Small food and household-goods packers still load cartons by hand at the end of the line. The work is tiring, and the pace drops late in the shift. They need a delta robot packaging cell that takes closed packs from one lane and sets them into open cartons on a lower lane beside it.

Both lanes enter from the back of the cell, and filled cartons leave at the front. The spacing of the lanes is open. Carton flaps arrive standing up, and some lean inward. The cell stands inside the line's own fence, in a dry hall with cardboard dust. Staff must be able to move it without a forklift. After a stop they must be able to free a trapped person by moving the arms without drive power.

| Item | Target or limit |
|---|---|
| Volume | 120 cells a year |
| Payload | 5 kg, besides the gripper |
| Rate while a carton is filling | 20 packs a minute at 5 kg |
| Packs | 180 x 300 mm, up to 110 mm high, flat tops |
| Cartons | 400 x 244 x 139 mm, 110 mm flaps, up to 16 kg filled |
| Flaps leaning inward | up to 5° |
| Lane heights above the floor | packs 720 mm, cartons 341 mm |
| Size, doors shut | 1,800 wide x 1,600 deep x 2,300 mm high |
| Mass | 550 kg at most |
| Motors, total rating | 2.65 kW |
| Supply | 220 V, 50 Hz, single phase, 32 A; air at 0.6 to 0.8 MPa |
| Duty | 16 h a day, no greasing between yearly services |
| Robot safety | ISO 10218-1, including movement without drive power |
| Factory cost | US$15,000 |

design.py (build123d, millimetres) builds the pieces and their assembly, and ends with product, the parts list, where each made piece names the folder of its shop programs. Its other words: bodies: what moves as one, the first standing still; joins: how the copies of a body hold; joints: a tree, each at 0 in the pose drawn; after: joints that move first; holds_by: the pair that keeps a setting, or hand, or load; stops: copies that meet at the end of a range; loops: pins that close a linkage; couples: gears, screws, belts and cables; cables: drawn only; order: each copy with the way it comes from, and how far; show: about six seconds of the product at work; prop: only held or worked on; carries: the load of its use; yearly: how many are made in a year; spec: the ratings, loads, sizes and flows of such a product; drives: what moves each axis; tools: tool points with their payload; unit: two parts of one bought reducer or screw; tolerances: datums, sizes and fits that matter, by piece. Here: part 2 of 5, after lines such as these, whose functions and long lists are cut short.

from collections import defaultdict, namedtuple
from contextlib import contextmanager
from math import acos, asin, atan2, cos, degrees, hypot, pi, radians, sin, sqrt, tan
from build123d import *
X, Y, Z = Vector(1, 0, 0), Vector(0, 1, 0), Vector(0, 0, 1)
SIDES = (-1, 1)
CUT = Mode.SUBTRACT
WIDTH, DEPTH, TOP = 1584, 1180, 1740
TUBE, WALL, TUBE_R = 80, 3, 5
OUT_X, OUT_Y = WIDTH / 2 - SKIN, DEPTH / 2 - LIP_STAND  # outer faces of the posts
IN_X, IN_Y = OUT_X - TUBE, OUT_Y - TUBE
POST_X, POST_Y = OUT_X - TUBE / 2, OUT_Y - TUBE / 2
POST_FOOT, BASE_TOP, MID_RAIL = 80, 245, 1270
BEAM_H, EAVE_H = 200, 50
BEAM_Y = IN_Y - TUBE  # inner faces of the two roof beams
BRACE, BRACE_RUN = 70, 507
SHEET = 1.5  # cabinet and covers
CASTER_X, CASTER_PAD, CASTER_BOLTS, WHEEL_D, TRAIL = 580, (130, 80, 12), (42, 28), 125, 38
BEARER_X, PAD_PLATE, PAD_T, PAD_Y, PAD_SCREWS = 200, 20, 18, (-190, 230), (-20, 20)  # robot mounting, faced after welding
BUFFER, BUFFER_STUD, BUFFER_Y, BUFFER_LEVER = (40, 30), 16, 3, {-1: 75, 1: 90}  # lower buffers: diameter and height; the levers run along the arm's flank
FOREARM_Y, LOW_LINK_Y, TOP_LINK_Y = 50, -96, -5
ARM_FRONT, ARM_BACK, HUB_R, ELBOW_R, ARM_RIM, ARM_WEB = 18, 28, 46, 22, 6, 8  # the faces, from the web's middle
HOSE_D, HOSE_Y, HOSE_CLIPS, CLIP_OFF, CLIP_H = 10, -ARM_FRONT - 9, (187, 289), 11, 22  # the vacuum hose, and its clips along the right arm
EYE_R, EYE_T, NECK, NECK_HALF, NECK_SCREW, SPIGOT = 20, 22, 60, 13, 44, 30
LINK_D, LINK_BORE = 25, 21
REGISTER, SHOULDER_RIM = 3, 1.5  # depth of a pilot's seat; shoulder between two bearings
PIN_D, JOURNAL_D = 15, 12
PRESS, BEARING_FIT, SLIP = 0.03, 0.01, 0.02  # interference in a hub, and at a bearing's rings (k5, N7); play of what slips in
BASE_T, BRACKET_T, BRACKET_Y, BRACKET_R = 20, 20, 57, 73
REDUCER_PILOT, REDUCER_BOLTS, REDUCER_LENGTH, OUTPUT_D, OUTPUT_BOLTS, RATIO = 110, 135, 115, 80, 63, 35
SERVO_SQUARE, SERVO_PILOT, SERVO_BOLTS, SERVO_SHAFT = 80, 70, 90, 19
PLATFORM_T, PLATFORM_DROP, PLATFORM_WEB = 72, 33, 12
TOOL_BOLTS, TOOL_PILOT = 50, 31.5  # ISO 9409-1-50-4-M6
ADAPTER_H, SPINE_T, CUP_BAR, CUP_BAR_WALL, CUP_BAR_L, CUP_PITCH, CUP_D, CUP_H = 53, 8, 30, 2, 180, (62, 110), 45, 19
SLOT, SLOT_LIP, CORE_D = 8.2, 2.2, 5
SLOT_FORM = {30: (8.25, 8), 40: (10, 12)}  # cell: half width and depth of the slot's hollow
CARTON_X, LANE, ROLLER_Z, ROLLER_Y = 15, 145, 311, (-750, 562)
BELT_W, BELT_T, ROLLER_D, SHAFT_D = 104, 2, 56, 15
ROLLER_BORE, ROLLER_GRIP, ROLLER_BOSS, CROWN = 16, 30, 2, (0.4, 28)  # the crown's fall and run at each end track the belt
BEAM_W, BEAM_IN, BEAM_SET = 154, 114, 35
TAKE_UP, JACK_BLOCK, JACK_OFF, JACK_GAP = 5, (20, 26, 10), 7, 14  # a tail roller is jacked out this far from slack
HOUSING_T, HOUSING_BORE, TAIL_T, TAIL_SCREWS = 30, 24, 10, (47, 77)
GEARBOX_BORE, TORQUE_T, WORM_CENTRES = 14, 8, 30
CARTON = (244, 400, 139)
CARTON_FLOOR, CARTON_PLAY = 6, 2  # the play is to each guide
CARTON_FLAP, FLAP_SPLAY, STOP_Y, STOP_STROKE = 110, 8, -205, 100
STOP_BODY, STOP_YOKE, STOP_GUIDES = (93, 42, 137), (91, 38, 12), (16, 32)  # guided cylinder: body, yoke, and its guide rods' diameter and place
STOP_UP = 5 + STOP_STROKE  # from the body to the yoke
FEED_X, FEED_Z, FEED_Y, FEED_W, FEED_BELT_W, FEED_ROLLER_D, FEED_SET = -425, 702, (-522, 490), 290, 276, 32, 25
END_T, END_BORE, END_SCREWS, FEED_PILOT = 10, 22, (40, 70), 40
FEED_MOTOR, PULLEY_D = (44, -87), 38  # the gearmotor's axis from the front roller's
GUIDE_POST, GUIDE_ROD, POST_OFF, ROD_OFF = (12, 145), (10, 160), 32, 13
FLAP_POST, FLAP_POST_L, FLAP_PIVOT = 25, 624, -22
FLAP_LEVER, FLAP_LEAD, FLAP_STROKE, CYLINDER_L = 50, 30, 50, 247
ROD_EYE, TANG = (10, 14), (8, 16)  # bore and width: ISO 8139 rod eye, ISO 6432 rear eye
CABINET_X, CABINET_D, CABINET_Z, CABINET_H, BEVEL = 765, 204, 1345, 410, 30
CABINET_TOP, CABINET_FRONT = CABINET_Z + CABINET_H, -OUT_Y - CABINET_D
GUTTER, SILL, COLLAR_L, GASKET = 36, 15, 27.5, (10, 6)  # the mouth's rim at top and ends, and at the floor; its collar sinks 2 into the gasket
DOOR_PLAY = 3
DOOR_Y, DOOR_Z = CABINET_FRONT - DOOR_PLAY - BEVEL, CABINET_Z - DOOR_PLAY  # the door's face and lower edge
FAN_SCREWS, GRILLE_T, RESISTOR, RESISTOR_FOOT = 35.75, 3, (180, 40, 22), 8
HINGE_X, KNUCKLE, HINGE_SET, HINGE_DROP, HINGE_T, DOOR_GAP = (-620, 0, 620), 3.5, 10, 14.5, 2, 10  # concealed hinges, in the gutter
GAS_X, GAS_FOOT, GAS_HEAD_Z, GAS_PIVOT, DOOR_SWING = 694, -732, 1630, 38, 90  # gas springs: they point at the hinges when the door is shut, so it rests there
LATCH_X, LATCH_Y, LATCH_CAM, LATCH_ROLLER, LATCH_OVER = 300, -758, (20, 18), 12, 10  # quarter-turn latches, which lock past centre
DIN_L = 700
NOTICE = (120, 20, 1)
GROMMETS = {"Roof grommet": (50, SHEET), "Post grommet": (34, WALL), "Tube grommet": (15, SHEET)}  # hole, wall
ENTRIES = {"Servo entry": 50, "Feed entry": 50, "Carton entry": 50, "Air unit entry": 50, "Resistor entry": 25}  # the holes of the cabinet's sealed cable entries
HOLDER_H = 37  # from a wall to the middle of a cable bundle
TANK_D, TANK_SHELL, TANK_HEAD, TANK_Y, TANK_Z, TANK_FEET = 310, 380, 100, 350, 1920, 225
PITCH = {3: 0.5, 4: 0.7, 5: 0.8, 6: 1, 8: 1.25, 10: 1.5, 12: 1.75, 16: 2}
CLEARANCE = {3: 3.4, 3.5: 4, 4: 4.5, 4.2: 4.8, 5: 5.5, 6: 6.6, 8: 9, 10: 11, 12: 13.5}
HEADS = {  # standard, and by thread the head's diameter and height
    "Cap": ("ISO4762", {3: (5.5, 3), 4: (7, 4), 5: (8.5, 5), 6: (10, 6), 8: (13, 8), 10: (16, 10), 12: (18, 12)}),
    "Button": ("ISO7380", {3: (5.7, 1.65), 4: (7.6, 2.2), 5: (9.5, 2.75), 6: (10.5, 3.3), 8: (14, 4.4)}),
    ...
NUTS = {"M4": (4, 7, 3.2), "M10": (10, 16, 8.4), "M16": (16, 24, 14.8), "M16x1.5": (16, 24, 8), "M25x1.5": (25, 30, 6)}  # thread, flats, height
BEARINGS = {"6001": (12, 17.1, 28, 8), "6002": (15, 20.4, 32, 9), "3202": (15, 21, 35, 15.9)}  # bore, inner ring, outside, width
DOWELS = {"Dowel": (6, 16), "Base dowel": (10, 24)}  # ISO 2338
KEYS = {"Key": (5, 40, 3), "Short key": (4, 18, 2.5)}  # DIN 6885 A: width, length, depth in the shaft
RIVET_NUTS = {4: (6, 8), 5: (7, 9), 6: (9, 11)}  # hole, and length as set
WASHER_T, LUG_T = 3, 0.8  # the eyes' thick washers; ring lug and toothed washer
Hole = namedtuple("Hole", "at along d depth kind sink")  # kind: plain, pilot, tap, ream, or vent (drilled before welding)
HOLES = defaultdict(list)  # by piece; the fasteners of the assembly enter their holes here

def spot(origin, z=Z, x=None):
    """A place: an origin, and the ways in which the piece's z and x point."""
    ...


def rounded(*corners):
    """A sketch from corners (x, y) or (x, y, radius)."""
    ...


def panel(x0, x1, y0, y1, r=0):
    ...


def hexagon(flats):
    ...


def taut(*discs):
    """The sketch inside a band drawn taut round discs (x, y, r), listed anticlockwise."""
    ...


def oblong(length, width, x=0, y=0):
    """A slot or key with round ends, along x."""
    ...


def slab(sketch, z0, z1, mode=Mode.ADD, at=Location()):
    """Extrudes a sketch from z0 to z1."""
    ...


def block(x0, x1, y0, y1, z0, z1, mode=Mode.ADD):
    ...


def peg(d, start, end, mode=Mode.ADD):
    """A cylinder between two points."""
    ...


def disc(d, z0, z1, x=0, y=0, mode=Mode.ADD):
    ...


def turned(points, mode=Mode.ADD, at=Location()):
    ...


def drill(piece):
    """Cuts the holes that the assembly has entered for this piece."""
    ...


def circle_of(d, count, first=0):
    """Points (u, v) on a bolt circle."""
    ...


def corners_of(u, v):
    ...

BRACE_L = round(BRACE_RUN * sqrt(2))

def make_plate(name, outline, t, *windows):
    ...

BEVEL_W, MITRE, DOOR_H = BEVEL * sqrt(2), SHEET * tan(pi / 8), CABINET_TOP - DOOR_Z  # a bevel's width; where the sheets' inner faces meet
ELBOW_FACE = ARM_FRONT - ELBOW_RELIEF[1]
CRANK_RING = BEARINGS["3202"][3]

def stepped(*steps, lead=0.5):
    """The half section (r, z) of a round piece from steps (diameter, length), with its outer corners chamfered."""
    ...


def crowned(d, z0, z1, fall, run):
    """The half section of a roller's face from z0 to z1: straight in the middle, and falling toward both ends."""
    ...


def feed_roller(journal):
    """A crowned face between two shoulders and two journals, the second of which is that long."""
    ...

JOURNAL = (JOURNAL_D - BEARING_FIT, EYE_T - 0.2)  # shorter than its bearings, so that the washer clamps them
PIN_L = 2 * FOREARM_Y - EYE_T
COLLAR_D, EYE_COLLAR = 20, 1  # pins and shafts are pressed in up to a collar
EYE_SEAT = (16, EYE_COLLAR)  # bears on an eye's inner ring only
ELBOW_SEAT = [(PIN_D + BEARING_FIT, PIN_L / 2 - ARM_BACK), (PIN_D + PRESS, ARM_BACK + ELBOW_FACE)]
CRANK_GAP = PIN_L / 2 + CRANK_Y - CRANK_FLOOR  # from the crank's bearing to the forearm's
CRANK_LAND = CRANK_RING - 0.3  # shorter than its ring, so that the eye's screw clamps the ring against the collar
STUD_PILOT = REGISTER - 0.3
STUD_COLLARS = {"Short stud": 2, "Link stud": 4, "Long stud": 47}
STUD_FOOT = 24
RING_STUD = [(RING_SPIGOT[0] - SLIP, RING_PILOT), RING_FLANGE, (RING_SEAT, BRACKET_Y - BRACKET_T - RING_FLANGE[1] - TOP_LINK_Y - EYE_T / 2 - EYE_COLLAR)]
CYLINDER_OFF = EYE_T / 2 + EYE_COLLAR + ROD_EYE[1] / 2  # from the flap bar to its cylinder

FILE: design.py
HEEL_COLLAR = STUD_COLLARS["Short stud"] + EYE_T / 2 + CYLINDER_OFF - TANG[1] / 2
ROLLER_L, SHAFT_END = BEAM_IN - ROLLER_BOSS, (SHAFT_D + BEARING_FIT, 10)
ROLLER_SEAT = [(ROLLER_BORE - SLIP, ROLLER_L - ROLLER_GRIP), (ROLLER_BORE + PRESS, ROLLER_GRIP), (COLLAR_D, ROLLER_BOSS)]
GEARBOX_FACE = BEAM_IN / 2 + HOUSING_T + TORQUE_T  # from the middle of the right belt
COUPLED_END = [(SHAFT_D - SLIP, LANE - 2 - BEAM_IN / 2 - SHAFT_END[1]), SHAFT_END]
GEARBOX_END = [SHAFT_END, (SHAFT_D - SLIP, HOUSING_T + TORQUE_T - SHAFT_END[1]), (GEARBOX_BORE - SLIP, 85)]
TURNED = {  # outside, bore
    "Pivot pin": (stepped(JOURNAL, (PIN_D + BEARING_FIT, PIN_L / 2), (PIN_D + PRESS, PLATFORM_T / 2), (COLLAR_D, (PIN_L - PLATFORM_T) / 2 - EYE_COLLAR), EYE_SEAT, JOURNAL), 0),
    "Elbow pin": (stepped(JOURNAL, *ELBOW_SEAT, (COLLAR_D, PIN_L / 2 - ELBOW_FACE - EYE_COLLAR), EYE_SEAT, JOURNAL), 0),
    "Crank pin": (stepped(JOURNAL, *ELBOW_SEAT, (COLLAR_D, PIN_L / 2 - ELBOW_FACE - CRANK_RING - CRANK_GAP), (PIN_D + BEARING_FIT, CRANK_LAND), (JOURNAL[0], CRANK_RING - CRANK_LAND + CRANK_GAP + JOURNAL[1])), 0),
    **{name: (stepped((JOURNAL_D - SLIP, STUD_PILOT), (STUD_FOOT, collar - EYE_COLLAR), EYE_SEAT, JOURNAL), 8.5) for name, collar in STUD_COLLARS.items()},
    "Anchor stud": (stepped(*RING_STUD, EYE_SEAT, JOURNAL), 0),
    "Stop stud": (stepped(*RING_STUD), 0),
    "Bearing spacer": (stepped((16, 6), lead=0.3), 12.2),
    "Crank spacer": (stepped((COLLAR_D, CRANK_GAP - EYE_COLLAR), EYE_SEAT, lead=0.2), 12.1),
    "Eye washer": (stepped((16, WASHER_T), lead=0.3), 8.2),
    "Eye pin": (stepped((ROD_EYE[0] + PRESS, EYE_T), (14, EYE_COLLAR), (ROD_EYE[0] - 0.04, ROD_EYE[1] + 0.2)), 0),
    "Heel stud": (stepped((STUD_FOOT, HEEL_COLLAR), (TANG[0] - 0.04, TANG[1] + 0.2)), 0),
    "Adapter": ([(39, 0), (40, 1), (47, ADAPTER_H - 8), (47, ADAPTER_H - 1), (46, ADAPTER_H), (TOOL_PILOT / 2 - SLIP, ADAPTER_H), (TOOL_PILOT / 2 - SLIP, ADAPTER_H + 4), (TOOL_PILOT / 2 - 1, ADAPTER_H + 5)], 24),
    "Carton roller": ([(9.3, 0), (9.5, 0.2), (9.5, ROLLER_BOSS), *crowned(ROLLER_D, ROLLER_BOSS, ROLLER_L, *CROWN)], ROLLER_BORE),
    "Tail shaft": (stepped(SHAFT_END, *ROLLER_SEAT, SHAFT_END), 0),
    "Left drive shaft": (stepped(*COUPLED_END, *ROLLER_SEAT[::-1], SHAFT_END), 0),
    "Right drive shaft": (stepped(*COUPLED_END, *ROLLER_SEAT, *GEARBOX_END), 0),
    "Feed tail roller": (feed_roller(9), 0),
    "Feed drive roller": (feed_roller(36), 0),
}
KEYWAYS = {  # its middle, width, length, and the radius of its floor
    name: (middle, *KEYS[key][:2], d / 2 - KEYS[key][2])
    for name, key, middle, d in (("Right drive shaft", "Key", LANE + GEARBOX_FACE + 50, GEARBOX_BORE), ("Feed drive roller", "Short key", FEED_W + 33, JOURNAL_D))
}


def make_turned(name):
    outside, bore = TURNED[name]
    with BuildPart() as piece:
        turned([(bore / 2, 0), *outside, (bore / 2, outside[-1][1])])
        if name in KEYWAYS:
            middle, width, length, floor = KEYWAYS[name]
            slab(oblong(length, width, middle), floor, floor + width, CUT, spot((0, 0, 0), X, Z))
        drill(name)
    return piece.part


# ---------------------------------------------------------------- bought pieces: fasteners and bearings


def make_screw(kind, d, length):
    """The origin lies under the head; the shank points to -z."""
    c = min(0.12 * d, 0.6)
    across, high = HEADS[kind][1].get(d, (d, 0))
    r = across / 2
    head = {
        "Cap": [(d / 2, 0), (r, 0), (r, 0.9 * high), (r - 0.1 * high, high)],
        "Button": [(d / 2, 0), (r, 0), (r, 0.15 * high), (0.9 * r, 0.4 * high), (0.68 * r, 0.75 * high), (0.4 * r, high)],
        "Tapping": [(d / 2, 0), (r, 0), (r, 0.55 * high), (0.68 * r, high)],
        "Flat": [(d / 2, -high), (r, 0)],
        "Set": [(d / 2, 0)],
    }[kind]
    tip = [(0.1 * d, -length), (d / 2, 0.8 * d - length)] if kind == "Tapping" else [(d / 2 - c, -length), (d / 2, c - length)]
    top = head[-1][1]
    with BuildPart() as screw:
        turned([(0, -length), *tip, *head, (0, top)])
        slab(hexagon(d * (0.8 if kind == "Cap" else 0.5 if kind == "Set" else 0.62)), top - 0.55 * (high or d), top, CUT)
    return screw.part


def make_nut(size):
    d, flats, high = NUTS[size]
    c = flats * 0.062
    with BuildPart() as nut:
        slab(hexagon(flats), 0, high)
        turned([(d / 2, 0), (flats / 2, 0), (flats * 0.58, c), (flats * 0.58, high - c), (flats / 2, high), (d / 2, high)], Mode.INTERSECT)
    return nut.part


def make_ring(bore, outside, high):
    with BuildPart() as ring:
        turned([(bore / 2, 0), (outside / 2, 0), (outside / 2, high), (bore / 2, high)])
    return ring.part


def make_bearing_ring(size, outer):
    bore, inner, outside, width = BEARINGS[size]
    return make_ring(inner + 0.2, outside, width) if outer else make_ring(bore, inner, width)


def make_slot_nut():
    """A hammer nut: the profile's face is z = 0, and its slot runs along x."""
    with BuildPart() as nut:
        turned([(3, -0.6), (3.95, -0.6), (3.95, -SLOT_LIP), (8, -SLOT_LIP), (8, -4.8), (6.4, -6.4), (3, -6.4)])
        block(-4, 4, -9, 9, -7, 0, Mode.INTERSECT)
    return nut.part


def make_dowel(name):
    d, length = DOWELS[name]
    with BuildPart() as dowel:
        turned([(0, 0), *stepped((d, length), lead=d / 10), (0, length)])
    return dowel.part


def make_shoulder_screw(length):
    """ISO 7379, 8 mm shoulder: the origin lies where the shoulder seats."""
    with BuildPart() as screw:
        turned([(0, -11), (2.4, -11), (3, -10.4), (3, 0), (3.98, 0), (3.98, length), (6.5, length), (6.5, length + 5), (6, length + 5.5), (0, length + 5.5)])
        slab(hexagon(4), length + 2, length + 5.5, CUT)
    return screw.part


def make_key(name):
    width, length, _ = KEYS[name]
    with BuildPart() as key:
        slab(oblong(length, width), 0, width)
    return key.part


def make_rivet_nut(d):
    """Flush in a wall whose face is z = 0. The bulge that it gets behind the wall is left out"""
    outside, length = RIVET_NUTS[d]
    with BuildPart() as nut:
        turned([(d / 2 + 0.2, 0), (outside / 2, 0), (outside / 2, -length), (d / 2, -length), (d / 2, -3.5), (d / 2 + 0.2, -3.5)])
    return nut.part


def make_clinch_nut():
    with BuildPart() as nut:
        turned([(2, -0.9), (2.7, -0.9), (2.7, 0), (3.95, 0), (3.95, 2), (2, 2)])
    return nut.part


# ---------------------------------------------------------------- bought pieces: frame


def make_levelling_foot():
    with BuildPart() as foot:
        turned([(0, 0), (50, 0), (50, 5), (44, 9), (20, 15), (13, 22), (11, 34), (8, 36), (8, 139), (7, 140), (0, 140)])
        slab(hexagon(19), 36, 47)
    return foot.part


CASTER_H = BASE_TOP - TUBE - CASTER_PAD[2]
AXLE_DROP = CASTER_H - WHEEL_D / 2 - 2  # the feet carry the machine, and the wheels hang just clear


def make_caster_fork():
    """The top of its plate is z = 0; the wheel trails toward -y."""
    with BuildPart() as fork:
        slab(panel(-54, 54, -39, 39, 8), -5, 0)
        drill("Caster fork")
    return fork.part


def make_caster_swivel():
    cheek = taut((-TRAIL, -AXLE_DROP, 15), (26, -24, 3), (-30, -24, 3))
    with BuildPart() as swivel:
        turned([(0, -5), (28, -5), (32, -10), (32, -24), (0, -24)])
        block(-30, 30, -31, 27, -25, -20)
        for x in (-30, 26):
            slab(cheek, x, x + 4, at=spot((0, 0, 0), X))
        peg(12, (-41, -TRAIL, -AXLE_DROP), (37, -TRAIL, -AXLE_DROP))
        for x in (-38, 30):
            slab(hexagon(18), 0, 8, at=spot((x, -TRAIL, -AXLE_DROP), X))
    return swivel.part


def make_caster_hub():
    with BuildPart() as hub:
        turned([(6.05, -25.5), (15, -25.5), (17, -15), (36, -15), (39, -22), (44, -22), (44, 22), (39, 22), (36, 15), (17, 15), (15, 25.5), (6.05, 25.5)])
    return hub.part


def make_caster_tyre():
    with BuildPart() as tyre:
        revolve(Plane.XZ * rounded((44, -22), (WHEEL_D / 2, -22, 12), (WHEEL_D / 2, 22, 12), (44, 22)), Axis.Z)
    return tyre.part


def make_receiver():
    """A welded air receiver along x, on two saddles and two runners."""
    r, half, low = TANK_D / 2, TANK_SHELL / 2, TOP + SHEET - TANK_Z

    def vessel(inset):
        with BuildSketch() as section:
            Rectangle(TANK_SHELL, TANK_D - 2 * inset)
            with Locations((-half, 0), (half, 0)):
                Ellipse(TANK_HEAD - inset, r - inset)
            split(bisect_by=Plane.ZX)
        return section.sketch

    with BuildPart() as tank:
        revolve(vessel(0), Axis.X)
        for s in SIDES:
            peg(TANK_D + 2, (s * (half - 10), 0, 0), (s * (half - 2), 0, 0))  # girth seams
            block(s * 140 - 2, s * 140 + 2, -105, 105, low, -100)
            block(-TANK_FEET - 20, TANK_FEET + 20, s * 100 - 18, s * 100 + 18, low, low + 4)
        peg(24, (-60, -r + 5, -20), (-60, -r - 16, -20))
        peg(24, (60, -r + 5, -20), (60, -r - 16, -20))
        peg(22, (0, r - 5, 0), (0, r + 40, 0))  # safety valve
        peg(14, (0, 0, 5 - r), (0, 0, -r - 18))  # drain, led out to a cock at the back
        peg(10, (0, 0, -r - 11), (0, r, -r - 11))
        revolve(vessel(3), Axis.X, mode=CUT)
        for x in (-60, 60):
            peg(8, (x, -r + 10, -20), (x, -r - 16, -20), CUT)
        drill("Receiver")
    return tank.part


# ---------------------------------------------------------------- bought pieces: robot

OUTPUT_FACE = BRACKET_Y - ARM_BACK + REGISTER  # from the reducer's mounting face
HUB_SCREW = (14.5, -101)


def make_reducer_case():
    """The mounting face is z = 0; the output points to +z."""
    with BuildPart() as case:
        turned([(40.1, 22), (54, 22), (REDUCER_PILOT / 2, 21), (REDUCER_PILOT / 2, 0), (72.5, 0), (72.5, -8), (53, -8), (53, -60), (45, -66), (45, -80), (0, -80), (0, -58), (40.1, -58)])
        slab(panel(-45, 45, -45, 45, 8), -REDUCER_LENGTH, -80)
        turned([(0, -57), (7.1, -57), (7.1, -72), (25, -72), (25, 4 - REDUCER_LENGTH), (SERVO_PILOT / 2 + SLIP, 4 - REDUCER_LENGTH), (SERVO_PILOT / 2 + SLIP, -REDUCER_LENGTH), (0, -REDUCER_LENGTH)], CUT)
        peg(12, (HUB_SCREW[0], -46, HUB_SCREW[1]), (HUB_SCREW[0], 0, HUB_SCREW[1]), CUT)  # for the key
        drill("Reducer case")
    return case.part


def make_reducer_output():
    """The output flange, with the carrier of the planets."""
    with BuildPart() as output:
        turned([(0, OUTPUT_FACE - 8), (20, OUTPUT_FACE - 8), (20, OUTPUT_FACE), (OUTPUT_D / 2 - 0.5, OUTPUT_FACE), (OUTPUT_D / 2, OUTPUT_FACE - 0.5), (OUTPUT_D / 2, -20), (0, -20)])
        for x, y in circle_of(46, 3):
            disc(31, -56, -20, x, y)
        drill("Reducer output")
    return output.part


def make_reducer_input():
    """The sun shaft, with its clamping hub for the motor."""
    with BuildPart() as sun:
        turned([(0, -21), (7, -21), (7, -73), (22, -73), (22, -110), (SERVO_SHAFT / 2, -110), (SERVO_SHAFT / 2, -78), (0, -78)])
        block(0, 23, -0.75, 0.75, -110, -90, CUT)
        block(0, 23, -23, 23, -91.5, -90, CUT)
        peg(11, (HUB_SCREW[0], -23, HUB_SCREW[1]), (HUB_SCREW[0], -6, HUB_SCREW[1]), CUT)
        peg(CLEARANCE[6], (HUB_SCREW[0], -6, HUB_SCREW[1]), (HUB_SCREW[0], 0, HUB_SCREW[1]), CUT)
        drill("Reducer input")
    return sun.part


SERVO_STACK = {"stator": (0, -118), "brake": (-118, -153), "encoder": (-153, -181)}


def make_servo_stator():
    half = SERVO_SQUARE / 2
    with BuildPart() as stator:
        slab(panel(-half, half, -half, half, 5), -8, 0)
        slab(servo_outline(), SERVO_STACK["stator"][1], -8)
        disc(SERVO_PILOT, 0, 3)
        block(-13, 13, half, half + 14, -108, -84)  # power socket
        turned([(0, 3), (10.1, 3), (10.1, -14), (22.5, -14), (22.5, -108), (7.6, -108), (7.6, -118), (0, -118)], CUT)
        drill("Servo stator")
    return stator.part


def servo_outline(half=SERVO_SQUARE / 2, notch=15):
    side = [(half, notch - half, 3), (half, half - notch, 3), (half - notch, half - notch, 5)]
    return rounded(*[(c * u - s * v, s * u + c * v, r) for c, s in ((1, 0), (0, 1), (-1, 0), (0, -1)) for u, v, r in side])


def make_servo_end(part):
    """The spring-applied brake or the absolute encoder, in its housing."""
    z1, z0 = SERVO_STACK[part]
    with BuildPart() as end:
        slab(servo_outline(), z0, z1)
        block(-9, 9, SERVO_SQUARE / 2, SERVO_SQUARE / 2 + 12, z0 + 5, z0 + 23)  # socket
        disc(15.2, z0 + (8 if part == "encoder" else 0), z1, mode=CUT)
    return end.part


def make_servo_rotor():
    with BuildPart() as rotor:
        turned([(0, 35), (SERVO_SHAFT / 2 - 0.5, 35), (SERVO_SHAFT / 2, 34.5), (SERVO_SHAFT / 2, 4), (10, 4), (10, -15), (22, -15), (22, -107), (7.5, -107), (7.5, -170), (0, -170)])
    return rotor.part


def make_link_tube(centres):
    return make_ring(LINK_BORE, LINK_D, centres - 2 * NECK)


def make_buffer():
    """A polyurethane cylinder, bonded to a steel foot with a stud; the foot is z = 0."""
    with BuildPart() as buffer:
        turned([(0, -BUFFER_STUD), *[(r, z - BUFFER_STUD) for r, z in stepped((8, BUFFER_STUD), BUFFER, lead=0.8)], (0, BUFFER[1])])
    return buffer.part


def make_hose_clip():
    """Its post stands on the arm's web, which is z = 0; the hose runs along x."""
    middle = -HOSE_Y - ARM_WEB / 2
    with BuildPart() as clip:
        disc(9, 0, CLIP_H, y=CLIP_OFF)
        block(-4, 4, 0, CLIP_OFF, CLIP_H - 6, CLIP_H)
        peg(HOSE_D + 3, (-4, 0, middle), (4, 0, middle))
        peg(HOSE_D, (-4, 0, middle), (4, 0, middle), CUT)
        drill("Hose clip")
    return clip.part


def make_hose_tie():
    """A double cable tie: one loop round the link tube on the z axis, the other round the hose beside it."""
    loops = ((0, LINK_D), (FOREARM_Y + HOSE_Y, HOSE_D))
    with BuildPart() as tie:
        block(0, loops[1][0], -3, 3, -2.5, 2.5)
        for x, d in loops:
            disc(d + 2.4, -2.5, 2.5, x)
            disc(d, -2.5, 2.5, x, mode=CUT)
    return tie.part


def make_suction_cup():
    """The underside of its bar is z = 0."""
    with BuildPart() as cup:
        turned([(4, -5), (11, -5), (12, -9), (CUP_D / 2, 1.5 - CUP_H), (CUP_D / 2, -CUP_H), (CUP_D / 2 - 2, -CUP_H), (9, -11), (4, -10)])
    return cup.part


def make_cup_stem():
    with BuildPart() as stem:
        disc(10, 0, CUP_BAR + 12)
        disc(9, CUP_BAR + 12, CUP_BAR + 34)  # push-in socket for 6 mm tube
        slab(hexagon(17), -5, 0)
        disc(8, -10, -5)
        disc(4, -10, CUP_BAR + 34, mode=CUT)
        disc(6, CUP_BAR + 20, CUP_BAR + 34, mode=CUT)
    return stem.part


def make_vacuum_manifold():
    with BuildPart() as manifold:
        slab(panel(-19, 19, -33, 33, 3), 0, 16)
        disc(15, 16, 31)
        peg(14, (0, 0, 23.5), (16, 0, 23.5))  # elbow for the 10 mm hose
        disc(8, 8, 27, mode=CUT)
        peg(10, (0, 0, 23.5), (16, 0, 23.5), CUT)
        for y in (-14, 0, 14):
            peg(6, (-19, y, 9), (19, y, 9), CUT)
        peg(6, (0, -14, 9), (0, 14, 9), CUT)
        drill("Vacuum manifold")
    return manifold.part


# ---------------------------------------------------------------- bought pieces: conveyors


def make_belt(first, second, d, width, t=BELT_T):
    """An endless belt round two wheels of diameter d, across z."""
    with BuildPart() as belt:
        slab(taut((*first, d / 2 + t), (*second, d / 2 + t)), -width / 2, width / 2)
        slab(taut((*first, d / 2), (*second, d / 2)), -width / 2, width / 2, CUT)
    return belt.part


def make_timing_pulley(name, bore, key, flanged):
    with BuildPart() as pulley:
        disc(28, 0, 7)
        disc(PULLEY_D, 7, 25)
        for z in (7, 24) if flanged else ():
            disc(PULLEY_D + 6, z, z + 1)
        disc(bore, 0, 25, mode=CUT)
        width, _, depth = KEYS[key]
        block(-width / 2, width / 2, 0, bore / 2 + width - depth + 0.3, 0, 25, CUT)
        drill(name)
    return pulley.part


def make_coupling():
    with BuildPart() as coupling:
        half = [(SHAFT_D / 2, 30), (19, 30), (20, 29), (20, 9), (17, 9), (17, 6), (20, 6)]
        turned(half + [(r, -z) for r, z in half[::-1]])
        for s in SIDES:
            peg(8, (13, -20, s * 20), (13, -8, s * 20), CUT)  # clamp screws
    return coupling.part


GEARBOX_MID = 54.5  # from its flange to the worm's plane


def make_worm_gearbox():
    """z along the output from the flange's face, x toward the worm, y up."""
    z0, z1 = GEARBOX_MID - 28, GEARBOX_MID + 28
    with BuildPart() as box:
        slab(panel(-38, 38, -38, 38, 10), 0, 6)
        disc(58, 6, z0)
        slab(panel(-40, 57, -40, 40, 5), z0, z1)
        for z in (-13, -4, 5):
            block(-40, -33, -32, 32, GEARBOX_MID + z + 2, GEARBOX_MID + z + 7, CUT)  # cooling ribs
        slab(panel(-35, 52, -35, 35, 4), z1 - 7, z1, CUT)
        disc(72, z1 - 7, z1 - 1)
        disc(55, z1 - 1, z1 + 2)
        disc(42, z1, z1 + 2, mode=CUT)
        for x, y in circle_of(64, 4):
            disc(6, z1 - 8, z1, x, y, CUT)
        for x, y in ((-27, -27), (-27, 27), (44, -27), (44, 27)):  # fixing holes, each in a boss
            disc(13, z1 - 7, z1, x, y)
            disc(6.5, z1 - 14, z1, x, y, CUT)
        peg(42, (WORM_CENTRES, 43, GEARBOX_MID), (WORM_CENTRES, -55, GEARBOX_MID))
        peg(32, (WORM_CENTRES, 44, GEARBOX_MID), (WORM_CENTRES, 41, GEARBOX_MID), CUT)
        turned([(0, 46), (22, 46), (45, 56), (45, 66), (0, 66)], at=spot((WORM_CENTRES, 0, GEARBOX_MID), -Y))
        disc(25.2, 0, z1 + 2, mode=CUT)
        disc(50.4, GEARBOX_MID - 9.2, GEARBOX_MID + 9.2, mode=CUT)
        drill("Worm gearbox")
    return box.part


def make_worm_wheel():
    """The hollow output shaft with its wheel."""
    with BuildPart() as wheel:
        disc(25, GEARBOX_MID - 31.5, GEARBOX_MID + 31.5)
        disc(50, GEARBOX_MID - 9, GEARBOX_MID + 9)
        disc(GEARBOX_BORE, 0, 100, mode=CUT)
        width, _, depth = KEYS["Key"]
        block(-width / 2, width / 2, 0, GEARBOX_BORE / 2 + width - depth + 0.3, 0, 100, CUT)
    return wheel.part


def make_carton_motor():
    """It hangs from its flange at z = 0; the terminal box looks along x."""
    with BuildPart() as motor:
        turned([(0, 0), (45, 0), (45, -8), (56, -14), (58, -30), (50, -30), (50, -135), (0, -135)])
        for angle in range(45, 330, 15):
            slab(panel(45, 59, -1.5, 1.5), -135, -30, at=Rot(0, 0, angle))
        for x, y in circle_of(108, 4, 45):  # tie bolts, between lugs on the end shields
            disc(5, -135, -30, x, y)
            for z in (-40, -125):
                disc(13, z, z + 18, x, y)
            disc(8, -22, -18, x, y)
        block(40, 72, -32, 32, -84, -24)
        side = spot((0, 0, 0), X)
        slab(panel(-36, 36, -88, -20, 5), 72, 102, at=side)
        slab(panel(-35, 35, -87, -21, 4), 102, 103, at=side)  # the lid's seam
        slab(panel(-36, 36, -88, -20, 5), 103, 112, at=side)
        for u, v in corners_of(29, 27):  # its screws
            peg(8, (109, u, v - 54), (112, u, v - 54), CUT)
            peg(6, (109, u, v - 54), (111.5, u, v - 54))
        block(-20, 20, -61, -50, -118, -45)  # rating plate
        peg(20, (92, 36, -54), (92, 54, -54))  # cable gland
    return motor.part

def make_fan_cowl():
    with BuildPart() as cowl:
        revolve(Plane.XZ * rounded((0, -135), (59.2, -135), (59.2, -126), (64, -126), (64, -178, 18), (0, -178)), Axis.Z)
        for d in (30, 55, 80):
            turned([(d / 2 - 3, -178), (d / 2 + 3, -178), (d / 2 + 3, -172), (d / 2 - 3, -172)], CUT)
        for angle in range(45, 360, 90):  # screws
            turned([(0, 63), (3.5, 63), (3.5, 65), (2, 66.2), (0, 66.2)], at=Rot(0, 0, angle) * spot((0, 0, -142), X))
    return cowl.part


def make_feed_reducer():
    """The mounting face is z = 0; the shaft points to +z."""
    with BuildPart() as reducer:
        turned([(7.1, 3), (FEED_PILOT / 2, 3), (FEED_PILOT / 2, 0), (30, 0), (30, -52), (28, -54), (28, -84), (0, -84), (0, -41), (7.1, -41)])
        slab(panel(-30, 30, -30, 30, 6), -112, -84)
        drill("Feed reducer")
    return reducer.part


def make_feed_servo():
    with BuildPart() as servo:
        slab(servo_outline(30, 10), -212, -112)
        slab(panel(-24, 24, -18, 18, 8), -240, -212)
        block(-42, -30, 0, 20, -190, -168)  # sockets
        block(-40, -30, -20, -4, -208, -192)
    return servo.part


def make_feed_output():
    with BuildPart() as shaft:
        turned([(0, -40), (7, -40), (7, 35.5), (6.5, 36), (0, 36)])
        block(-2.5, 2.5, 4, 9, 13, 33)  # its own key
    return shaft.part


def make_end_cap():
    with BuildPart() as cap:
        slab(panel(-20, 20, -20, 20, 2), 0, 3)
        disc(CORE_D + 0.04, -8, 0)
    return cap.part


def make_post_clamp(name):
    """Its back is z = 0; the post runs along y."""
    with BuildPart() as clamp:
        slab(panel(-25, 25, -11, 11, 8), 0, 6)
        block(-11, 11, -11, 11, 6, POST_OFF)
        peg(24, (0, -11, POST_OFF), (0, 11, POST_OFF))
        peg(10, (-12.5, 0, POST_OFF - 13), (12.5, 0, POST_OFF - 13))  # its own pinch screw
        peg(GUIDE_POST[0], (0, -11, POST_OFF), (0, 11, POST_OFF), CUT)
        drill(name)
    return clamp.part


def make_cross_clamp():
    """The post runs along z, and the rod along x."""
    with BuildPart() as clamp:
        slab(panel(-12, 12, -ROD_OFF - 10, 11, 6), -10, 10)
        peg(10, (0, 11, 0), (0, 17, 0))  # its own pinch screw
        disc(GUIDE_POST[0], -10, 10, mode=CUT)
        peg(GUIDE_ROD[0], (-12, -ROD_OFF, 0), (12, -ROD_OFF, 0), CUT)
    return clamp.part


def make_photo_eye():
    with BuildPart() as eye:
        slab(panel(-16, 16, -11, 11, 2), 0, 14)
        peg(9, (0, 11, 7), (0, 12, 7))
        drill("Photo eye")
    return eye.part


def make_corner_bracket():
    with BuildPart() as bracket:
        slab(rounded((0, 0), (58, 0), (58, 8), (8, 58), (0, 58)), -14, 14)
        block(6, 58, 6, 58, -10.5, 10.5, CUT)
        drill("Corner bracket")
    return bracket.part


def make_post_foot():
    with BuildPart() as foot:
        slab(panel(-28, 28, -44, 44, 8), 0, 6)
        turned([(0, 6), (24, 6), (19, 22), (19, 60), (0, 60)])
        block(-8, 8, 14, 27, 38, 58)  # its own pinch screw
        disc(FLAP_POST, 6, 60, mode=CUT)
        drill("Post foot")
    return foot.part


FLAP_PORTS = ((22, 25), (32, 117))  # how far each elbow stands out, and how high


def make_flap_cylinder():
    """ISO 6432, bore 25. Its tang's eye at the origin, across y; the rod leaves along z."""
    with BuildPart() as cylinder:
        turned([(0, 14), (15, 14), (15, 36), (13.5, 36), (13.5, 106), (15, 106), (15, 126), (11, 126), (11, 148), (0, 148)])
        slab(taut((0, 0, 11), (11, 14, 0), (-11, 14, 0)), 0.1 - TANG[1] / 2, TANG[1] / 2 - 0.1, at=spot((0, 0, 0), -Y))
        for reach, z in FLAP_PORTS:  # flow controls with elbows
            peg(11, (0, -14, z), (0, -reach - 6, z))
            peg(10, (0, -reach, z), (0, -reach, z - 12))
        turned([(0, 95 - FLAP_STROKE), (12.5, 95 - FLAP_STROKE), (12.5, 105), (5.05, 105), (5.05, 148), (0, 148)], CUT)
        peg(TANG[0], (0, -10, 0), (0, 10, 0), CUT)
    return cylinder.part


def make_flap_piston():
    half = ROD_EYE[1] / 2 - 0.1
    with BuildPart() as piston:
        turned([(0, 95), (12.45, 95), (12.45, 105), (5, 105), (5, CYLINDER_L - 43), (7.5, CYLINDER_L - 43), (7.5, CYLINDER_L - 24), (5.5, CYLINDER_L - 10), (0, CYLINDER_L - 10)])
        peg(28, (0, -half, CYLINDER_L), (0, half, CYLINDER_L))
        peg(ROD_EYE[0], (0, -10, CYLINDER_L), (0, 10, CYLINDER_L), CUT)
    return piston.part


STOP_PORTS = (-125, -22)


def make_stop_cylinder():
    """Bore 25, between two guide rods in plain bearings. Its top is z = 0; the ports look along y."""
    (w, d, h), (guide, place) = STOP_BODY, STOP_GUIDES
    with BuildPart() as cylinder:
        slab(panel(-w / 2, w / 2, -d / 2, d / 2, 3), -h, 0)
        for z in STOP_PORTS:  # flow controls
            peg(10, (16, d / 2, z), (16, d / 2 + 14, z))
        for s in SIDES:
            disc(guide + 0.1, -h, 0, s * place, mode=CUT)
        turned([(0, -30 - STOP_STROKE), (12.5, -30 - STOP_STROKE), (12.5, -20), (6.05, -20), (6.05, 0), (0, 0)], CUT)
        drill("Stop cylinder")
    return cylinder.part


def make_stop_rod():
    """Piston, rod and both guide rods, under their yoke."""
    (w, d, t), (guide, place) = STOP_YOKE, STOP_GUIDES
    with BuildPart() as rod:
        slab(panel(-w / 2, w / 2, -d / 2, d / 2, 3), STOP_UP, STOP_UP + t)
        turned([(0, -30), (12.45, -30), (12.45, -20), (6, -20), (6, STOP_UP), (0, STOP_UP)])
        for s in SIDES:
            disc(guide, -59, STOP_UP, s * place)
        drill("Stop rod")
    return rod.part


def make_carton():
    w, d, h = CARTON
    with BuildPart() as carton:
        block(-w / 2, w / 2, -d / 2, d / 2, 0, h)
        block(3 - w / 2, w / 2 - 3, 3 - d / 2, d / 2 - 3, CARTON_FLOOR, h, CUT)
        for angle, span, off in ((0, w, d), (90, d, w), (180, w, d), (270, d, w)):
            slab(panel(5 - span / 2, span / 2 - 5, 0, 3), -1, CARTON_FLAP, at=Rot(0, 0, angle) * Pos(0, -off / 2, h) * Rot(FLAP_SPLAY, 0, 0))
    return carton.part


# ---------------------------------------------------------------- bought pieces: electrics and air

UNITS = {  # width, height, depth; units that are screwed to a wall by two lugs
    "Shoulder drive": (60, 160, 170),
    "Feed drive": (45, 160, 150),
    "Inverter": (72, 140, 135),
    "Mains filter": (58, 130, 48),
    "Valve manifold": (64, 120, 50),
    "Vacuum ejector": (40, 150, 55),
    "Dump valve": (50, 110, 56),
}
MODULES = {  # width, height, depth; units that clip on a top-hat rail
    "Power supply": (62, 124, 115),
    "Motion controller": (140, 100, 85),
    "IO module": (72, 100, 75),
    "Safety relay": (45, 100, 112),
    "Contactor": (45, 78, 86),
    "Breaker": (36, 84, 72),
    "Shoulder breaker": (18, 84, 72),
    "Branch breaker": (18, 84, 72),
    "Terminal strip": (300, 52, 64),
    "Release battery": (130, 70, 72),
}


def make_unit(name):
    w, h, d = UNITS[name]
    with BuildPart() as unit:
        block(-w / 2, w / 2, -h / 2 - 14, h / 2 + 14, 0, 3)
        slab(panel(-w / 2, w / 2, -h / 2, h / 2, 2), 3, d - 8)
        for y in (-0.3 * h, 0, 0.3 * h):
            block(-0.3 * w, 0.3 * w, y - 0.1 * h, y + 0.1 * h, d - 8, d)  # sockets
        for k in range(4):
            block(w / 2 - 5, w / 2, -h / 2, h / 2, d * (0.15 + 0.15 * k), d * (0.22 + 0.15 * k), CUT)  # fins
        drill(name)
    return unit.part


def make_module(name):
    """z = 0 is the plate that carries its rail (EN 60715, 35 x 7.5), which runs along x."""
    w, h, d = MODULES[name]
    with BuildPart() as module:
        block(-w / 2, w / 2, -h / 2, h / 2, 3, 0.72 * d)
        block(-w / 2, w / 2, -0.28 * h, 0.28 * h, 0.72 * d, d)
        block(-w / 2, w / 2, -17.5, 17.5, 6.5, 7.5, CUT)
        block(-w / 2, w / 2, -16.5, 16.5, 3, 6.5, CUT)
        for k in range(int(w // 11)):
            for s in SIDES:
                disc(5, 0.72 * d - 6, 0.72 * d, (k + 0.5) * w / (w // 11) - w / 2, s * 0.39 * h, CUT)  # terminals
    return module.part


def make_braking_resistor():
    """Along x, on two feet that keep it off the sheet. Its leads, and those of its thermal switch, leave at -x."""
    length, w, h = RESISTOR
    with BuildPart() as resistor:
        block(-length / 2, length / 2, -w / 2, w / 2, RESISTOR_FOOT, RESISTOR_FOOT + h)
        for angle in (0, 180):
            slab(panel(length / 2 - 3, length / 2 + 14, -w / 2, w / 2), 0, 3, at=Rot(0, 0, angle))
            slab(panel(length / 2 - 3, length / 2, -w / 2, w / 2), 3, RESISTOR_FOOT, at=Rot(0, 0, angle))
        disc(16, RESISTOR_FOOT + h, RESISTOR_FOOT + h + 8)  # thermal switch
        drill("Braking resistor")
    return resistor.part


def make_din_rail():
    half = [(13.5, 0), (13.5, 6.5), (17.5, 6.5), (17.5, 7.5), (12.5, 7.5), (12.5, 1)]
    with BuildPart() as rail:
        slab(rounded(*half, *[(-u, v) for u, v in half[::-1]]), -DIN_L / 2, DIN_L / 2, at=spot((0, 0, 0), X))
        drill("DIN rail")
    return rail.part


def make_duct(length, w, h):
    """A cable duct along x, with its back on z = 0."""
    with BuildPart() as duct:
        block(-length / 2, length / 2, -w / 2, w / 2, 0, h)
        block(-length / 2, length / 2, 1.5 - w / 2, w / 2 - 1.5, 2, h - 1.5, CUT)
    return duct.part


def make_cable_holder():
    """Its foot is z = 0; a strap closes round the bundle, which runs along x."""
    with BuildPart() as holder:
        slab(panel(-15, 15, -15, 15, 3), 0, 2)
        block(-4, 4, -4, 4, 2, HOLDER_H - 19)
        turned([(18, -4), (20, -4), (20, 4), (18, 4)], at=spot((0, 0, HOLDER_H), X))
    return holder.part


def make_panel_socket():
    """M12. The wall's outer face is z = 0."""
    with BuildPart() as socket:
        turned([(0, -14), (8, -14), (8, 0), (10, 0), (10, 4), (7.5, 4), (7.5, 13), (5.5, 13), (5.5, 4), (0, 4)])
    return socket.part


def make_earth_bar():
    with BuildPart() as bar:
        block(-45, 45, -6, 6, 0, 10)
        drill("Earth bar")
    return bar.part


def make_regulator():
    with BuildPart() as regulator:
        block(-45, 45, -22, 22, 0, 3)
        block(-28, 28, -22, 22, 3, 56)
        turned([(0, 22), (18, 22), (18, 66), (14, 70), (0, 70)], at=spot((0, 0, 32), Y))  # knob
        turned([(0, 22), (22, 22), (22, 100), (12, 118), (4, 120), (4, 132), (0, 132)], at=spot((0, 0, 32), -Y))  # bowl
        disc(40, 56, 72)  # gauge
        drill("Filter regulator")
    return regulator.part


def make_fan():
    with BuildPart() as fan:
        slab(panel(-40, 40, -40, 40, 4), 0, 25)
        disc(76, 0, 25, mode=CUT)
        disc(34, 2, 23)
        for angle in range(0, 360, 60):
            slab(panel(15, 39, -3, 3), 4, 21, at=Rot(0, 0, angle))
        drill("Fan")
    return fan.part


def make_fan_grille():
    with BuildPart() as grille:
        slab(panel(-41, 41, -41, 41, 4), 0, GRILLE_T)
        for y in range(-30, 31, 5):
            half = round(sqrt(36**2 - y**2))
            block(-half, half, y - 1.75, y + 1.75, 0, GRILLE_T, CUT)
        drill("Fan grille")
    return grille.part


def make_inlet_filter():
    with BuildPart() as mat:
        slab(panel(-104, 104, -64, 64, 6), 0, 3)
        block(-88, 88, -48, 48, -14, 0)
        for y in range(-40, 41, 16):
            block(-84, 84, y - 3, y + 3, -14, 3, CUT)
        drill("Inlet filter")
    return mat.part


def make_isolator_body():
    """The wall's inner face is z = 0."""
    with BuildPart() as body:
        slab(panel(-27, 27, -30, 30, 3), -58, 0)
        disc(8.2, -20, 0, mode=CUT)
        drill("Isolator body")
    return body.part


def make_isolator_plate():
    with BuildPart() as plate:
        slab(panel(-32, 32, -32, 32, 4), 0, 9)
        disc(8.2, 0, 9, mode=CUT)
        drill("Isolator plate")
    return plate.part


def make_isolator_knob():
    with BuildPart() as knob:
        turned([(0, -28), (4, -28), (4, 0.1), (21, 0.1), (21, 12), (19, 15), (0, 15)])
        slab(panel(-6, 6, -22, 22, 3), 12, 38)
        block(-6, 6, -13, 13, 24, 32, CUT)  # for a padlock
    return knob.part


def make_stop_button():
    with BuildPart() as button:
        turned([(0, -45), (11, -45), (11, 0), (15, 0), (15, 8), (9, 8), (9, 14), (20, 14), (20, 20), (14, 25), (0, 26)])
    return button.part


def make_panel_nut():
    return make_ring(22, 30, 8)


def make_push_button():
    with BuildPart() as button:
        turned([(0, -45), (11, -45), (11, 0), (15, 0), (15, 9), (13, 11), (11.5, 11), (11.5, 9), (0, 9)])
    return button.part


def make_release_button():
    """Sunk in a collar, so that nothing presses it by chance."""
    with BuildPart() as button:
        turned([(0, -45), (11, -45), (11, 0), (15, 0), (15, 17), (14, 18), (11.5, 18), (11.5, 9), (0, 9)])
    return button.part


def make_release_notice():
    w, h, t = NOTICE
    return make_plate("Release notice", panel(-w / 2, w / 2, -h / 2, h / 2, 2), t)


def make_mains_gland():
    """EN 62444, M25. The wall's outer face is z = 0."""
    with BuildPart() as gland:
        turned([(0, -11), (12.5, -11), (12.5, 6), (15, 6), (15, 20), (11, 27), (0, 27)])
        slab(hexagon(30), 0, 6)
        disc(15, -11, 27, mode=CUT)
    return gland.part


def make_grommet(name):
    """A ring; or a cable entry, which is closed but for a hole that seals and grips each cable."""
    d, wall = GROMMETS.get(name) or (ENTRIES[name], SHEET)
    r = d / 2
    lip, bore = (r - 3) / 8, 0 if name in ENTRIES else r - 3
    with BuildPart() as grommet:
        turned([(bore, -3), (r + lip, -3), (r + lip, 0), (r, 0), (r, wall), (r + lip, wall), (r - 1, wall + 3), (bore, wall + 3)])
        drill(name)
    return grommet.part


def make_earth_stud():
    """Its head lies flush in the sheet, whose outer face is z = 0."""
    with BuildPart() as stud:
        turned([(0, 0), (2, 0), (2, 9.5), (1.55, 10), (0, 10)])
    return stud.part


def make_ring_lug():
    """Its barrel points along x, parallel to the sheet."""
    with BuildPart() as lug:
        slab(taut((0, 0, 4), (9, -2, 0), (9, 2, 0)), 0, LUG_T)
        peg(4.5, (8, 0, 2), (18, 0, 2))
        disc(4.3, 0, LUG_T, mode=CUT)
    return lug.part


def make_air_inlet():
    """A plug for the shop's air line, with a slide valve that vents the machine and takes a padlock, on a stem with two outlets."""
    with BuildPart() as inlet:
        slab(panel(-9, 9, -18, 18, 4), 0, 3)
        disc(11, 3, 30)
        peg(18, (-17, 0, 32), (17, 0, 32))
        peg(10, (0, 0, 36), (-18, 0, 52))
        drill("Air inlet")
    return inlet.part


def make_door_gasket():
    """In the door's own axes, with its middle on the collar's edge."""
    x, low, high = CABINET_X - GUTTER - SHEET / 2, CABINET_Z + SILL + SHEET / 2 - DOOR_Z, DOOR_H - GUTTER - SHEET / 2
    with BuildPart() as gasket:
        for out, mode in ((GASKET[0] / 2, Mode.ADD), (-GASKET[0] / 2, CUT)):
            slab(panel(-x - out, x + out, low - out, high + out, 3), SHEET, SHEET + GASKET[1], mode)
    return gasket.part


BEVEL_FACE = Pos(0, HINGE_SET - DOOR_PLAY, HINGE_DROP) * Rot(45, 0, 0)  # the outside of the door's bevel, from a hinge


def make_hinge_leaf():
    """The knuckle lies on the x axis; the leaf climbs the cabinet's rim, and laps its roof."""
    rim, top, floor = HINGE_SET - HINGE_T, HINGE_DROP + HINGE_T, HINGE_T - KNUCKLE
    strap = rounded((0, -KNUCKLE), (HINGE_SET, -KNUCKLE, 3), (HINGE_SET, HINGE_DROP), (27, HINGE_DROP), (27, top), (rim, top, 3), (rim, floor), (0, floor))
    with BuildPart() as leaf:
        slab(strap, -30, 30, at=spot((0, 0, 0), X))
        peg(2 * KNUCKLE, (-30, 0, 0), (30, 0, 0))
        block(-12, 12, -5, 5, -5, 5, CUT)
        peg(3.9, (-12, 0, 0), (12, 0, 0))
        drill("Hinge leaf")
    return leaf.part


def make_door_leaf():
    """Its pad is welded under the door's bevel."""
    with BuildPart() as leaf:
        slab(rounded((-30, -37), (30, -37), (30, -21), (11.8, -21), (11.8, -15), (-11.8, -15), (-11.8, -21), (-30, -21)), -SHEET - HINGE_T, -SHEET, at=BEVEL_FACE)
        peg(2 * KNUCKLE, (-11.8, 0, 0), (11.8, 0, 0))
        peg(4, (-12, 0, 0), (12, 0, 0), CUT)
    return leaf.part


def make_latch_body():
    """It stands on the cabinet's floor, and is turned with a key from below. A pull on the door presses the cam on to its stop."""
    half = LATCH_CAM[1] / 2
    with BuildPart() as body:
        slab(panel(-22, 22, -18, 18, 3), 0, 13)
        slab(panel(9, 15, half, half + 4), 13, 17, at=Rot(0, 0, 90 + LATCH_OVER))  # stops
        slab(panel(9, 15, -half - 4, -half), 13, 17, at=Rot(0, 0, LATCH_OVER))
        turned([(0, 0), (7.1, 0), (7.1, 8), (5.05, 8), (5.05, 13), (0, 13)], CUT)
        drill("Latch body")
    return body.part


def make_latch_cam():
    reach, width = LATCH_CAM
    x, y = circle_of(2 * reach, 1, 90 + LATCH_OVER)[0]
    with BuildPart() as cam:
        turned([(0, 1), (7, 1), (7, 7.9), (5, 7.9), (5, 13.1), (0, 13.1)])
        slab(taut((0, 0, width / 2), (x, y, width / 2)), 13.1, 17)
        disc(8, 17, 23, x, y)
        disc(LATCH_ROLLER, 23, 36.5, x, y)
        block(-4, 4, -4, 4, 1, 7, CUT)
    return cam.part


def make_spring_bracket():
    """Its foot is z = 0; the gas spring's eye lies against x = 0."""
    with BuildPart() as bracket:
        slab(panel(0, 22, -24, 24, 3), 0, 5)
        slab(taut((-11, 5, 0), (11, 5, 0), (0, GAS_PIVOT, 8)), 0, 12, at=spot((0, 0, 0), X))
        drill("Spring bracket")
    return bracket.part


HINGE_AT = Vector(0, CABINET_FRONT - HINGE_SET, CABINET_TOP - HINGE_DROP)
GAS_LOW, GAS_HIGH = Vector(0, GAS_FOOT, CABINET_Z + SHEET + GAS_PIVOT), Vector(0, DOOR_Y + SHEET + GAS_PIVOT, GAS_HEAD_Z)
GAS_L = (GAS_HIGH - GAS_LOW).length
GAS_STROKE = (HINGE_AT + (GAS_HIGH - HINGE_AT).rotate(Axis.X, -DOOR_SWING) - GAS_LOW).length - GAS_L


def gas_eye(z):
    peg(16, (-4.9, 0, z), (4.9, 0, z))
    peg(8, (-8, 0, z), (8, 0, z), CUT)


def make_gas_tube():
    """Its eye at the origin, across x; the rod leaves along z."""
    with BuildPart() as tube:
        turned([(0, 6), (4, 6), (4, 24), (7.5, 24), (7.5, GAS_L - 30), (0, GAS_L - 30)])
        gas_eye(0)
        turned([(0, 40), (6, 40), (6, 58 + GAS_STROKE), (3.05, 58 + GAS_STROKE), (3.05, GAS_L), (0, GAS_L)], CUT)
    return tube.part


def make_gas_rod():
    with BuildPart() as rod:
        turned([(0, 48), (5.95, 48), (5.95, 58), (3, 58), (3, GAS_L - 6), (0, GAS_L - 6)])
        gas_eye(GAS_L)
    return rod.part

# ---------------------------------------------------------------- assembly aids

PLACES, BODIES, WHERE, JOINS, STEPS, SCREWS = defaultdict(list), defaultdict(list), {}, [], [[]], {}


def place(piece, at, body="frame", **joins):
    """Enters one more copy of a piece, with its joins (weld=..., press=...), and gives its name."""
    PLACES[piece].append(at)
    copy = f"{piece}-{len(PLACES[piece])}"
    WHERE[copy] = at
    BODIES[body].append(copy)
    for kind, others in joins.items():
        JOINS.extend([copy, other, kind] for other in ([others] if isinstance(others, str) else others))
    return copy


def step(copies, way=None, travel=0, **more):
    """The next step of the order: these copies come in from that way, which may be a list of moves."""
    if way is not None:
        more |= {"path": way} if isinstance(way, list) else {"from": way, "travel": travel}
    STEPS[-1].append({"put": list(copies), **more})


def put(piece, at, way=None, travel=0, body="frame", **joins):
    copy = place(piece, at, body, **joins)
    step([copy], way, travel)
    return copy


@contextmanager
def group(name, way=None, travel=0, **more):
    """What is put inside this block is built aside, and then comes in as one."""
    STEPS.append([])
    yield
    steps = STEPS.pop()
    STEPS[-1].append({"group": name, "steps": steps})
    step(["@" + name], way, travel, **more)


def on(copy, x=0, y=0, z=0):
    """Where a point of a copy lies in the product."""
    return (WHERE[copy] * Pos(x, y, z)).position


def hole(copy, at, along, d, depth, kind="plain", sink=0):
    """Enters a hole, given in the product's frame, in the copy's piece."""
    own = Plane(WHERE[copy])
    start = own.to_local_coords(Vector(at))
    way = own.to_local_coords(Vector(at) + along) - start
    entry = Hole(tuple(round(v, 3) + 0 for v in start), tuple(round(v, 5) + 0 for v in way), d, depth, kind, sink)
    listed = HOLES[copy.rpartition("-")[0]]
    if entry not in listed:
        listed.append(entry)


def screws(kind, d, length, points, along, through=(), into=None, body="frame", travel=None, then=None):
    """Screws whose heads bear at these points, with their clearance holes and their threads; then: their way on, once they are out."""
    piece = f"{kind} screw {'' if kind == 'Tapping' else 'M'}{d}x{length}"
    SCREWS[piece] = (kind, d, length)
    copies = []
    for point in map(Vector, points):
        copies.append(place(piece, spot(point, -along), body))
        for k, copy in enumerate(through):
            hole(copy, point, along, CLEARANCE[d], length, sink=HEADS[kind][1][d][0] if kind == "Flat" and k == 0 else 0)
        if into and kind == "Tapping":
            hole(into, point, along, round(0.76 * d, 1), length + 1, "pilot")
        elif into and kind == "Set":
            hole(into, point - along * 2, along, d, length + 2 + 2 * PITCH[d], "tap")
        elif into:
            hole(into, point, along, d, length + 2 * PITCH[d], "tap")
    if then is None:
        step(copies, -along, travel or length + 2)
    else:
        step(copies, path=[along * -(length + 0.5), then])


def sunk_screws(profile, cell, length, points, along, into=None):
    """M6 screws that lie on the floor of a slot; their heads pass through holes in its lips."""
    for point in points:
        hole(profile, point, along, 11, 3)
    screws("Cap", 6, length, [Vector(p) + along * SLOT_FORM[cell][1] for p in points], along, [profile], into, travel=length + SLOT_FORM[cell][1] + 2)


def slot_nuts(points, out, slot):
    """Hammer nuts: each is dropped into its slot and turned a quarter."""
    for point in map(Vector, points):
        step([place("Slot nut", spot(point, out, slot))], out, 10, turn={"at": point, "axis": out, "angle": 90})


def nuts(size, points, out, body="frame", travel=20, then=None):
    step([place(f"Nut {size}", spot(point, out), body) for point in points], out if then is None else [out * travel, then], travel)


def rivet_nuts(d, points, out, holder):
    """Blind rivet nuts, where a wall is too thin to tap."""
    for point in points:
        hole(holder, point, -out, RIVET_NUTS[d][0], WALL + 1)
    step([place(f"Rivet nut M{d}", spot(point, out), crimp=holder) for point in points], out, 15)


def cable_holder(point, out, along, wall):
    put("Cable holder", spot(point, out, along), out, 10, glue=wall)  # self-adhesive


def earth_lug(point, out, toward, body="frame"):
    """A toothed washer on bare metal, and a ring lug on it."""
    put("Toothed washer", spot(point, out), out, 12, body)
    return put("Ring lug", spot(point + out * LUG_T, out, toward), out, 12, body)


def jack(wall, y, z, out):
    """A block in the slot of a wall, whose screw pushes the plate that ends at y toward the back."""
    middle = Vector(wall, y - JACK_GAP - JACK_BLOCK[0] / 2, z)
    slot_nuts([middle], out, Y)
    holder = put("Jack block", spot(middle, out, Y * out.X), out, 15)
    screws("Cap", 6, 16, [on(holder, z=JACK_BLOCK[2])], -out, [holder])
    screws("Button", 4, 40, [(wall + out.X * JACK_BLOCK[2] / 2, y - 40, z + JACK_OFF)], Y, into=holder, travel=36)  # threaded to its head


def dowel(point, out, holder, body="frame", name="Dowel"):
    """A dowel that stands half out of its holder."""
    d, length = DOWELS[name]
    hole(holder, point, -out, d, length / 2 + 2, "ream")
    put(name, spot(point - out * length / 2, out), out, length / 2 + 2, body, press=holder)


def key(name, shaft, body):
    middle, *_, floor = KEYWAYS[shaft.rpartition("-")[0]]
    put(name, spot(on(shaft, floor, 0, middle)), Z, 20, body)


def grommet(name, point, out, holder):
    """A grommet or cable entry in a wall whose outer face is at that point."""
    hole(holder, point, -out, *GROMMETS.get(name) or (ENTRIES[name], SHEET))
    put(name, spot(point, -out), out, 10, snap=holder)


def bearing(size, at, holder, body, axle_body, axle=()):
    """Its rings, each pressed into its holder or on its axle if that is given."""
    outer = place(f"Bearing {size} outer", at, body, press=holder)
    return [outer, place(f"Bearing {size} inner", at, axle_body, press=axle)]


def eye(holder, centre, body, axle_body):
    """Two bearings in a holder, and the spacer between their inner rings."""
    gap = EYE_T / 2 - BEARINGS["6001"][3]
    for s in (1, -1):
        if s < 0:
            put("Bearing spacer", spot(centre - Y * gap, Y), -Y, EYE_T, axle_body)
        step(bearing("6001", spot(centre + Y * s * gap, Y * s), holder, body, axle_body), Y * s, EYE_T)


def clamp_eye(centre, out, kind, length, into, body):
    """Washer and screw that clamp an eye's inner rings."""
    face = centre + out * EYE_T / 2
    put("Eye washer", spot(face, out), out, 5, body)
    screws(kind, 8, length, [face + out * WASHER_T], -out, into=into, body=body)


# ---------------------------------------------------------------- assembly: frame

NAMES = {-1: "left", 1: "right"}
ENDS = {-1: "front", 1: "rear"}
posts, base_rails, mid_rails, beams, eaves, bearers, pads, side_plates = {}, {}, {}, {}, {}, {}, {}, {}

# The frame is MIG welded in a jig. Its fixing holes are then drilled from templates, the robot's pads are milled in one set-up, and it is powder coated as one.
for sy in SIDES:
    with group(f"{ENDS[sy]} frame", Y * sy, 200):
        rail = lambda z: spot((sy * IN_X, sy * POST_Y, z), X * -sy, Y * -sy)
        posts[-1, sy] = put(f"{ENDS[sy].title()} left post", spot((-POST_X, sy * POST_Y, POST_FOOT)))
        base_rails[sy] = put("Base rail", rail(BASE_TOP - TUBE / 2), X, 100, weld=posts[-1, sy])
        mid_rails[sy] = put(f"{ENDS[sy].title()} rail", rail(MID_RAIL + TUBE / 2), X, 100, weld=posts[-1, sy])
        posts[1, sy] = put(f"{ENDS[sy].title()} right post", spot((POST_X, sy * POST_Y, POST_FOOT)), X, 100, weld=[base_rails[sy], mid_rails[sy]])
        beams[sy] = put(f"{ENDS[sy].title()} beam", spot((-OUT_X, sy * (BEAM_Y + TUBE / 2), TOP - BEAM_H / 2), X, Y), Y * -sy, 100, weld=[posts[s, sy] for s in SIDES])
        for sx in SIDES:
            foot = (sx * OUT_X, sy * (IN_Y - BRACE / 2), TOP - BEAM_H - BRACE_L / sqrt(2))
            brace = put("Knee brace", spot(foot, (-sx, 0, 1), Vector(sx, 0, 1)), Y * -sy, 100, weld=[beams[sy], posts[sx, sy]])
            pads["caster", sx, sy] = put("Caster pad", spot((sx * CASTER_X, sy * POST_Y, CASTER_H)), Y * sy, 100, weld=base_rails[sy])
    if sy < 0:
        cross = []
        for sx in SIDES:
            cross += [put("Side rail", spot((sx * POST_X, -IN_Y, z), Y), Y, 100, weld=posts[sx, -1]) for z in (BASE_TOP - TUBE / 2, MID_RAIL + TUBE / 2)]
            eaves[sx] = put("Eave rail", spot((sx * POST_X, -BEAM_Y, TOP - EAVE_H / 2), Y), Y, 100, weld=beams[-1])
            with group(f"{NAMES[sx]} bearer", Y, 100):
                bearers[sx] = put("Bearer", spot((sx * BEARER_X, -BEAM_Y, TOP - TUBE / 2), Y), weld=beams[-1])
                for y in PAD_Y:
                    pads[sx, y] = put("Robot pad", spot((sx * BEARER_X, y, TOP - TUBE), -Z), -Z, 50, weld=bearers[sx])
                    for v in (0, *PAD_SCREWS):  # room for reamer and tap to run out
                        hole(bearers[sx], on(pads[sx, y], 0, v), Z, 14, WALL + 1, "vent")
JOINS += [[rail, posts[sx, 1], "weld"] for rail, sx in zip(cross, (-1, -1, 1, 1))]
JOINS += [[rail, beams[1], "weld"] for rail in (*eaves.values(), *bearers.values())]
for rail in (*cross, mid_rails[-1]):  # vents of the tubes that welding closes
    hole(rail, on(rail, z=60) - Z * TUBE / 2, Z, 6, WALL + 1, "vent")
hole(brace, on(brace, 0, -BRACE / 2, 68), Y, 6, BRACE + 1, "vent")
hole(posts[-1, 1], (-IN_X, POST_Y, 1080), -X, 8, WALL + 1, "vent")
for x in (674, 692):  # spare holes for a clip
    hole(beams[1], (x, BEAM_Y, TOP - BEAM_H / 2), Y, 6, WALL + 1)
for sx in SIDES:  # stitch welded
    side_plates[sx] = put(f"{NAMES[sx].title()} side plate", spot((sx * WIDTH / 2, 0, 0), X * -sx, Y * -sx), X * sx, 100, weld=[posts[sx, -1], posts[sx, 1], eaves[sx]])
